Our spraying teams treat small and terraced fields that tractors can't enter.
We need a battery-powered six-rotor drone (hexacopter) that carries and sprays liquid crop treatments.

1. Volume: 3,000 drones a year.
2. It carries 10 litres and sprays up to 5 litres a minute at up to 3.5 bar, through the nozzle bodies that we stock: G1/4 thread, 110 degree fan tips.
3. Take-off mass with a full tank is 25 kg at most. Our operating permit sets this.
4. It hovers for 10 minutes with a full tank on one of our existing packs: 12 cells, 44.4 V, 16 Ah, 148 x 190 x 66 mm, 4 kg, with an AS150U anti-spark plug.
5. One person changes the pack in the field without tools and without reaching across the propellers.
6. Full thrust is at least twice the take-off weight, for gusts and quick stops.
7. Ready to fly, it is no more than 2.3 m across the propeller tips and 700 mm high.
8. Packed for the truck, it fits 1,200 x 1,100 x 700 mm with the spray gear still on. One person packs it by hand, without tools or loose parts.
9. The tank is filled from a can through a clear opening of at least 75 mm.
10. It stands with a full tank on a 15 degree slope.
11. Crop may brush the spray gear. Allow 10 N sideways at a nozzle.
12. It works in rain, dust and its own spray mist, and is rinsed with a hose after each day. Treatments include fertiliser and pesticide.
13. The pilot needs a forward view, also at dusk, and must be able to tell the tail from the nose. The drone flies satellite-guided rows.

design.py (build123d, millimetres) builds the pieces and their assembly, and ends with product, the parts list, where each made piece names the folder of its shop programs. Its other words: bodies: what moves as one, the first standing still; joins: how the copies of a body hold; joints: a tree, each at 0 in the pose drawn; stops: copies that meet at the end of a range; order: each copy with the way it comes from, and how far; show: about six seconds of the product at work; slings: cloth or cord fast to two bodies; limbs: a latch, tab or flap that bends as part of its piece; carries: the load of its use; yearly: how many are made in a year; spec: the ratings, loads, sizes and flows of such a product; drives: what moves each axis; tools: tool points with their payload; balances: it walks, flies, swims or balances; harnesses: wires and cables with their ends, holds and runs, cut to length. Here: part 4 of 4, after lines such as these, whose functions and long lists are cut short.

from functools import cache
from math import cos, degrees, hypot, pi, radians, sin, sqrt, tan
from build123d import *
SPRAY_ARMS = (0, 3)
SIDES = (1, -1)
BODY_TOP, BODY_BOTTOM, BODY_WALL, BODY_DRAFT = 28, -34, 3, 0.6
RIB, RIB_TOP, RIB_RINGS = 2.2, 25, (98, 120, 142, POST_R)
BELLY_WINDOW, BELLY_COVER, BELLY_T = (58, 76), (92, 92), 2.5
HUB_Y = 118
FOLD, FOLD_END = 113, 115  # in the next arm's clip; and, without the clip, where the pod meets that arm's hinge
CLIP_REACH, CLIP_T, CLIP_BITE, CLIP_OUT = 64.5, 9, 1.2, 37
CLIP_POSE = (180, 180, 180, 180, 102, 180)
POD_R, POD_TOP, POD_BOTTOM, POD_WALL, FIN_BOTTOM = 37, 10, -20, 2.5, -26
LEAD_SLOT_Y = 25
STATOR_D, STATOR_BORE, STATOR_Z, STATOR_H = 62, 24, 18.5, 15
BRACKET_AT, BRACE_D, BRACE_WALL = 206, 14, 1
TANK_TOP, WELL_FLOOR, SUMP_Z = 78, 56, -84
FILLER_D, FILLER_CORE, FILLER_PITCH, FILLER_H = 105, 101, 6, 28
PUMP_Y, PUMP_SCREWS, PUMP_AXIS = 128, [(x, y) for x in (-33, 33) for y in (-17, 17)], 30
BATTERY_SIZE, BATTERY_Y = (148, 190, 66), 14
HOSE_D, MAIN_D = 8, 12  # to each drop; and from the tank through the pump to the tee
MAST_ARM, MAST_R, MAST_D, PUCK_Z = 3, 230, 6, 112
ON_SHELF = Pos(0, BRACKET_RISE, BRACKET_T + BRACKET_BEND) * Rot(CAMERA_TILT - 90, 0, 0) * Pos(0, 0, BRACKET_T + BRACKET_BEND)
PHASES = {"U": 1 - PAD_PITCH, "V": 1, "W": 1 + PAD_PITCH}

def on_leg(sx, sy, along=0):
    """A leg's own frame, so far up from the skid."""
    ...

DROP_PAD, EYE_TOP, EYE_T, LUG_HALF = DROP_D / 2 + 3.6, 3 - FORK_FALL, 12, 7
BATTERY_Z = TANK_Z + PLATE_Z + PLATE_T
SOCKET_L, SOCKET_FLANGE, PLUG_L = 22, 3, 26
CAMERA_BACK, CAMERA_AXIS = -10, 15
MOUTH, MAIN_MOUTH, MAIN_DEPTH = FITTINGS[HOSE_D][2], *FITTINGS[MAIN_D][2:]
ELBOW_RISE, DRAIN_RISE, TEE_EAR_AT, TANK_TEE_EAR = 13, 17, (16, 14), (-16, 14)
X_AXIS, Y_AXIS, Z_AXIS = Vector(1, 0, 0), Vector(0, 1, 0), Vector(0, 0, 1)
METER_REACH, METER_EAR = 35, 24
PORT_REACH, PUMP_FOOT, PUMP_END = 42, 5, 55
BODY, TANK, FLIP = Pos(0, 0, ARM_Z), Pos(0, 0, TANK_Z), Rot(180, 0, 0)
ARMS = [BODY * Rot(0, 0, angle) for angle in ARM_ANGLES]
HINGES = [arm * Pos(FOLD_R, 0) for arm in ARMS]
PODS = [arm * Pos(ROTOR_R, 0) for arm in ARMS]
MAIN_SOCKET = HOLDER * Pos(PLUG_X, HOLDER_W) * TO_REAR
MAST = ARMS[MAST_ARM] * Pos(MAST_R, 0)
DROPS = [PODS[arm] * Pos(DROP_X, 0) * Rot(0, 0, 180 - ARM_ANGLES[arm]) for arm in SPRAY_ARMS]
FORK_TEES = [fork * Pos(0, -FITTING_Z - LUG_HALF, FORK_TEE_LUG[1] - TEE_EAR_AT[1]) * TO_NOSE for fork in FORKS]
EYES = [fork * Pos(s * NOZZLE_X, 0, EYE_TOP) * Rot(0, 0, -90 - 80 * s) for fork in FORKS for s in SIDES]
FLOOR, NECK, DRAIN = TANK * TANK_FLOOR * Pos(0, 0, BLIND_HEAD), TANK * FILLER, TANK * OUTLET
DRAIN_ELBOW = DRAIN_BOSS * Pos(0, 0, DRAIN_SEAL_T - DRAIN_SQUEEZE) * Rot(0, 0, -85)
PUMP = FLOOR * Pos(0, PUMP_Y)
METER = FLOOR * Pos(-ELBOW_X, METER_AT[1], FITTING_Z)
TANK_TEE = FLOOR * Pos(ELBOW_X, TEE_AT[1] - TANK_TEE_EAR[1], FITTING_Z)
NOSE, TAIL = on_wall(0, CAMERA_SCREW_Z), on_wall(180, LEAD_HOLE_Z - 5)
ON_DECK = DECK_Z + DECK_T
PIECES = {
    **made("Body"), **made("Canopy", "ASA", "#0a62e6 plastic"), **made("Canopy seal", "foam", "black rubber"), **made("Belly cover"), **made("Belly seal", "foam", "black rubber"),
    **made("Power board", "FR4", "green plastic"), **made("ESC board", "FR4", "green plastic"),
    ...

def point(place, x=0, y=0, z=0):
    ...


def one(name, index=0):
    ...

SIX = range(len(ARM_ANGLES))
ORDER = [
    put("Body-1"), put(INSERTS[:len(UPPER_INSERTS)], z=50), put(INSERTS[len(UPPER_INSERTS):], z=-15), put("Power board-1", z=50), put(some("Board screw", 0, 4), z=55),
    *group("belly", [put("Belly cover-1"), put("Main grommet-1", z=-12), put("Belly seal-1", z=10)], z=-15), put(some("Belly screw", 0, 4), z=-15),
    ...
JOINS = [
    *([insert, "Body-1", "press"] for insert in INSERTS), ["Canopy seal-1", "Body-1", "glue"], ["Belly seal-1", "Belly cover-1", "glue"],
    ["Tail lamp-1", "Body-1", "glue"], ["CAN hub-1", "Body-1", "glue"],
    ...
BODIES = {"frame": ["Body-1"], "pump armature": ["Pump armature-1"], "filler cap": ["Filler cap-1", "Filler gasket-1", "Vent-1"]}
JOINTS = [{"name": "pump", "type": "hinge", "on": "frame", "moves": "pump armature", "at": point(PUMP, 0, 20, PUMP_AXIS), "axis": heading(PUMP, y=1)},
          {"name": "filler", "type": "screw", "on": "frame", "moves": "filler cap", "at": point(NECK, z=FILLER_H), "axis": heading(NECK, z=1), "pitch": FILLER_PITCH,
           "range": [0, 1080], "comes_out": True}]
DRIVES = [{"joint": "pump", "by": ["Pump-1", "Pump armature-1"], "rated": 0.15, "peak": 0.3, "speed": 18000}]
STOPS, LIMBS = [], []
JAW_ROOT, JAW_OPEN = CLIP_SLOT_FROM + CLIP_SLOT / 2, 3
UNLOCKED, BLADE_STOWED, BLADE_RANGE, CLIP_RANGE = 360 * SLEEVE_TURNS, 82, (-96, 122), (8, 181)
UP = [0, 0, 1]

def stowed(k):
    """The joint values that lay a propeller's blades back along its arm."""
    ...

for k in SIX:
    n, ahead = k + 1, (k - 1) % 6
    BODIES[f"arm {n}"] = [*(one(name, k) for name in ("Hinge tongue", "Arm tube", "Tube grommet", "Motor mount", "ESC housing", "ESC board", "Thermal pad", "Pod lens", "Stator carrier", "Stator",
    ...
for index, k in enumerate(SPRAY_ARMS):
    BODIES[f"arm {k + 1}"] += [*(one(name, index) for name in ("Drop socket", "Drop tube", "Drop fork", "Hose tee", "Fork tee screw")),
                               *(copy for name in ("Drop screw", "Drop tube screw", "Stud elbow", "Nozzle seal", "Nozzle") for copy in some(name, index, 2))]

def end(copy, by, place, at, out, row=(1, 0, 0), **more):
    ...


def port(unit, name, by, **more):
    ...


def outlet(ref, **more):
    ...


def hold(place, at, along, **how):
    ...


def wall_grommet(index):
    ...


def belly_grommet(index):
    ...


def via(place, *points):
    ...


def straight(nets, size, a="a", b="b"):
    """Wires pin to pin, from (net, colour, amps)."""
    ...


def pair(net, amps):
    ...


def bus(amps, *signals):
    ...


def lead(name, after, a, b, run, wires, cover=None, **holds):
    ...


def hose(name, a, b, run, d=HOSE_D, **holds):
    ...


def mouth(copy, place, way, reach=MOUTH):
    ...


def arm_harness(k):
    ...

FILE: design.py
def phase_leads(k):
    return lead(f"Phases {k + 1}", one("ESC board", k), end(one("Stator", k), "lead", PODS[k], (0, -LEAD_SLOT_Y, STATOR_Z - 3), -Z_AXIS, pitch=4.5),
                {"board": one("ESC board", k), "ref": "J2"}, [75, point(PODS[k], 12, -6, -2)], straight([(phase, "black", 20) for phase in PHASES], "AWG14 silicone"))


def spray_hoses(index):
    """From the tank's tee up a front leg, along the underside of an arm and down the drop; then to each nozzle."""
    k, s, tee = SPRAY_ARMS[index], SIDES[index], FORK_TEES[index]
    leg, tube = on_leg(s, -1), one("Arm tube", k)
    floor = [[10, -14, 92], [80, 2, 84]] * (s > 0) + [[s * 148, -22, 120]]
    run = [(395, 235)[index], *floor, point(leg, -15, 20, BRACKET_AT), "leg", (285, 300)[index], *via(BODY, (s * 152, -35, -130), (s * 195, 10, -50)), "root",
           228, point(HINGES[k], 25, -12, -33), "inner", 71, "outer", (210, 200)[index], point(BODY, s * 645, 14, -28), "drop", 74]
    main = hose(f"Spray hose {index + 1}", mouth("Reducing tee-1", TANK_TEE, X_AXIS * -s), mouth(one("Hose tee", index), tee, Y_AXIS), run,
                leg=hold(leg, (-8.5, 10.1, 262), Z_AXIS, tie=one("Leg", 2 * index + 1)), root=hold(HINGES[k], (-54, -7, -25.8), X_AXIS, tie=one("Hinge socket", k)),
                **{name: hold(ARMS[k], (r, -6, -18.3), X_AXIS, tie=tube) for name, r in (("inner", 480), ("outer", 550))},
                drop=hold(DROPS[index], (0, -12.2, -110), -Z_AXIS, tie=one("Drop tube", index)))
    return [main, *(hose(f"Nozzle hose {2 * index + j + 1}", mouth(one("Hose tee", index), tee, X_AXIS * side),
                         mouth(one("Stud elbow", 2 * index + j), EYES[2 * index + j] * Pos(0, 0, ELBOW_RISE), X_AXIS), [104]) for j, side in enumerate(SIDES))]


DECK_DONE, TANK_DONE, FINE, OVER_RIBS = "Flight controller-1", "Tank bolt-4", "AWG26 silicone", RIB_TOP + 2.2
REAR_LEG, PUMP_PLUG = on_leg(1, 1), [150, 24, 325]
PUMP_HARNESSES = [
    lead("Pump lead", TANK_DONE, end("Pump-1", "lead", PUMP, (-12, PUMP_END, PUMP_AXIS - 8), Y_AXIS, pitch=3), {"by": "XT60", "at": PUMP_PLUG, "out": [0, 0, -1], "mates": "Pump feed.a"},
         [320, [60, 152, 130], [150, 70, 140], point(REAR_LEG, -13, -22, BRACKET_AT), "leg", 80], straight(pair("PUMP", 1.4), "AWG18 silicone"),
         leg=hold(REAR_LEG, (-4, -10.8, 245), Z_AXIS, tie="Leg-1")),
    lead("Pump feed", TANK_DONE, {"by": "XT60", "at": PUMP_PLUG, "out": [0, 0, 1], "mates": "Pump lead.b"}, outlet("J10", keyed="label"),
         [70, "leg", 170, [85, 25, 420], "belly", 108, *via(BODY, (34, -31, -18), (57, -29, 0), (44, -24, 21))], straight(pair("PUMP", 1.4), "AWG18 silicone"),
         leg=hold(REAR_LEG, (0, -11.5, 392), Z_AXIS, tie="Leg-1"), belly=belly_grommet(0)),
    {"name": "Pump signals", "after": TANK_DONE,
     "ends": {"pump": end("Pump-1", "lead", PUMP, (-12, PUMP_END, PUMP_AXIS), Y_AXIS, pitch=1.3), "meter": end("Flow meter-1", "lead", METER, (-17, 0, 0), -X_AXIS, Y_AXIS, pitch=1.3),
              "speed": port("Flight controller", "pump", "Dupont 3"), "flow": port("Flight controller", "flow", "Dupont 3")},
     "holds": {**{name: hold(REAR_LEG, (0, 11, z), Z_AXIS, tie="Leg-1") for name, z in (("low", 165), ("middle", 285), ("high", 378))}, "belly": belly_grommet(1),
               "well": hold(BODY, (54, -39, 0), Z_AXIS)},
     "runs": [{"via": ["pump", 250, [60, 150, 116], [160, 100, 125], "low"], "cover": "sleeve"}, {"via": ["meter", 210, [130, 20, 125], [170, 78, 128], "low"], "cover": "sleeve"},
              {"via": ["low", 123, "middle", 96, "high", 195, [90, 70, 405], [30, 20, 416], "belly", 70, point(BODY, 32, -39, -20), "well"],
               "cover": "braid"},
              *(["well", 92, *via(BODY, (36, -52, 16), (x, -64, 30)), plug] for x, plug in ((9, "speed"), (3, "flow")))],
     "wires": [["GND", "pump.1", "speed.1", f"{FINE} black", 0.01], ["SPEED", "pump.2", "speed.3", f"{FINE} white", 0.01],
               *straight([*pair("+5V", 0.02), ("FLOW", "yellow", 0.01)], FINE, "meter", "flow")]}]
HARNESSES = [
    lead("Main lead", "Collar nut-9", end("Main socket-1", "solder", MAIN_SOCKET, (0, 0, -SOCKET_L), -Z_AXIS, Y_AXIS, pitch=12), outlet("J7", out=[0, 0, -1]),
         [202, [95, 5, 362], [35, 0, 385], "grommet", 28], straight(pair("VBAT", 75), "AWG6 silicone"),
         grommet=hold(BODY, (0, 0, BODY_BOTTOM - BELLY_T / 2), Z_AXIS, by="Main grommet-1")),
    lead("Battery lead", "Main plug-1", end("Battery-1", "lead", Pos(0, BATTERY_Y, BATTERY_Z), (40, BATTERY_SIZE[1] / 2, 44), Y_AXIS, -Z_AXIS, pitch=12),
         end("Main plug-1", "solder", MAIN_SOCKET, (0, 0, SOCKET_FLANGE + PLUG_L), Z_AXIS, Y_AXIS, pitch=12), [145], straight(pair("VBAT", 75), "AWG6 silicone")),
    *(harness(k) for k in SIX for harness in (arm_harness, phase_leads)), *PUMP_HARNESSES,
    lead("Module supply", DECK_DONE, outlet("J9", keyed="label", after="Board screw-4"), port("Power module", "in", "XT30"), [100, *via(BODY, (6, -72, 16), (40, -58, 34))], straight(pair("MODULE", 0.4), "AWG20 silicone")),
    lead("Hub supply", DECK_DONE, outlet("J8", keyed="label", after="Board screw-4"), port("CAN hub", "in", "XT30"), [58, point(BODY, -10, 72, 18)], straight(pair("HUB", 0.2), "AWG20 silicone")),
    lead("Controller supply", DECK_DONE, port("Power module", "out", "JST GH 5"), port("Flight controller", "POW", "JST GH 5"), [45],
         straight([*pair("+5V", 0.7), ("PACK", "yellow", 0.01), *pair("+5V", 0.7)], FINE)),
    lead("CAN lead", DECK_DONE, port("CAN hub", "CAN", "JST GH 4"), port("Flight controller", "CAN", "JST GH 4"), [60], straight(bus(0.05, "CAN_H", "CAN_L"), FINE), "twisted"),
    lead("Radio lead", DECK_DONE, port("Receiver", "RC", "Dupont 3"), port("Flight controller", "RC", "Dupont 3"), [45], straight([*pair("+5V", 0.4), ("SBUS", "white", 0.01)], FINE)),
    {"name": "Camera lead", "after": DECK_DONE,
     "ends": {"camera": end("Camera-1", "lead", NOSE * ON_SHELF, (14, CAMERA_BACK, CAMERA_AXIS), Y_AXIS, pitch=1.3), "video": port("Receiver", "camera", "JST GH 4"),
              "supply": port("CAN hub", "12V", "JST GH 2")},
     "holds": {"wall": wall_grommet(0), "rib": hold(ARMS[4], (120, 33, OVER_RIBS), -X_AXIS, by="glue", on="Body-1"),
               "deck": hold(BODY, (-76, 0, ON_DECK + 1.6), Y_AXIS, by="glue", on="Avionics plate-1"), "hub": hold(BODY, (-8, HUB_Y - 4, RIB_TOP + 15.6), Y_AXIS, by="glue", on="CAN hub-1")},
     "runs": [{"via": ["camera", 28, "wall", 90, point(BODY, 10, -145, 29), "rib"], "cover": "sleeve"}, {"via": ["rib", 105, "video"], "cover": "twisted"},
              {"via": ["rib", 145, "deck", 142, "hub", 74, *via(BODY, (-7, 150, 39), (-14, 159, 36)), "supply"], "cover": "twisted"}],
     "wires": [["+12V", "camera.1", "supply.1", f"{FINE} red", 0.35], ["GND", "camera.4", "supply.2", f"{FINE} black", 0.35],
               ["VIDEO+", "camera.2", "video.2", f"{FINE} yellow", 0.01], ["VIDEO-", "camera.3", "video.3", f"{FINE} white", 0.01]]},
    lead("Lamp lead", DECK_DONE, end("Tail lamp-1", "lead", TAIL, (7, 5, 0), -Z_AXIS, pitch=1.3), port("Flight controller", "LED", "JST GH 4"),
         [115, *via(BODY, (-22, 162, 26), (-45, 145, 29)), "rib", 62], straight(bus(0.1, "SCL", "SDA"), FINE), "sleeve",
         rib=hold(BODY, (-40, 90, OVER_RIBS), -Y_AXIS, by="glue", on="Body-1")),
    lead("Antenna lead", DECK_DONE, end("Antenna puck-1", "lead", MAST, (-13, 0, PUCK_Z - 1.1), -Z_AXIS, Y_AXIS, pitch=1.2), port("Flight controller", "GPS", "JST GH 6"),
         [55, "mast", 175, *via(BODY, (-212, 30, 22), (-180, 70, 12)), "wall", 160, point(BODY, -110, 70, 30), "rib", 135, point(BODY, -50, -75, 34)],
         straight(bus(0.2, "TX", "RX", "SCL", "SDA"), FINE), "sleeve", wall=wall_grommet(1),
         mast=hold(MAST, (-5.3, 0, 62), -Z_AXIS, tie="Mast-1"), rib=hold(BODY, (-109, -46, OVER_RIBS), (0.6, -0.8, 0), by="glue", on="Body-1")),
    hose("Suction hose", mouth("Drain elbow-1", DRAIN_ELBOW * Pos(0, 0, DRAIN_RISE), X_AXIS, MAIN_MOUTH - MAIN_DEPTH),
         mouth("Flow meter-1", METER, -Y_AXIS, METER_REACH - MAIN_DEPTH), [234, [40, -162, 78]], MAIN_D),
    *spray_hoses(0), *spray_hoses(1)]

SPIN = 2160

FOLDED_BLADES = {name: value + SPIN * name.startswith("rotor") for k in SIX for name, value in stowed(k).items()}

product = {
    "name": "Agricultural spraying hexacopter drone, 10 litres",
    "yearly": 3000,
    "pieces": PIECES,
    "bodies": BODIES,
    "joins": JOINS,
    "joints": JOINTS,
    "limbs": LIMBS,
    "stops": STOPS,
    "drives": DRIVES,
    "slings": [["Cap tether-1", "frame", "filler cap"]],
    "harnesses": HARNESSES,
    "order": ORDER,
    "balances": True,
    "tools": [{"on": "Tank-1", "at": point(TANK, z=WELL_FLOOR), "payload_kg": 10}],
    "carries": [{"on": ["Tank-1"], "newtons": 100}],
    "show": [{"light": True, "seconds": 0.3},
             {"move": {**{f"rotor {k + 1}": SPIN for k in SIX}, "pump": SPIN}, "seconds": 3, "steady": True},
             {"move": FOLDED_BLADES, "seconds": 1},
             {"move": {f"lock {k + 1}": UNLOCKED for k in SIX} | {f"clip {k + 1}": CLIP_OUT - CLIP_POSE[k] for k in SIX}, "seconds": 0.8},
             {"move": {f"fold {k + 1}": FOLD for k in SIX} | {jaw["name"]: JAW_OPEN for jaw in LIMBS}, "seconds": 1.6},
             {"move": {jaw["name"]: 0 for jaw in LIMBS}, "seconds": 0.2}],
    "spec": {"grams": 15600, "volts": 44.4, "watts": 3300, "run_hours": 0.17,  # dry, with the battery; power and time when hovering full
             "loads": [{"on": "Motor mount-1", "newtons": 110, "way": UP, "at": point(PODS[0], z=POD_TOP)}],  # at 6000 rpm; hub and top plate tie the two blades' 2300 N together
             "flows": [{"of": "water", "bar": 0.02, "in": point(NECK, z=FILLER_H / 2), "out": point(DRAIN_ELBOW, MAIN_MOUTH - 2, 0, DRAIN_RISE), "bore": 7},
                       *({"of": "water", "bar": 3.5, "in": point(eye, MOUTH - 2, 0, ELBOW_RISE), "out": point(eye, z=-EYE_T - 62)} for eye in EYES)]},
}
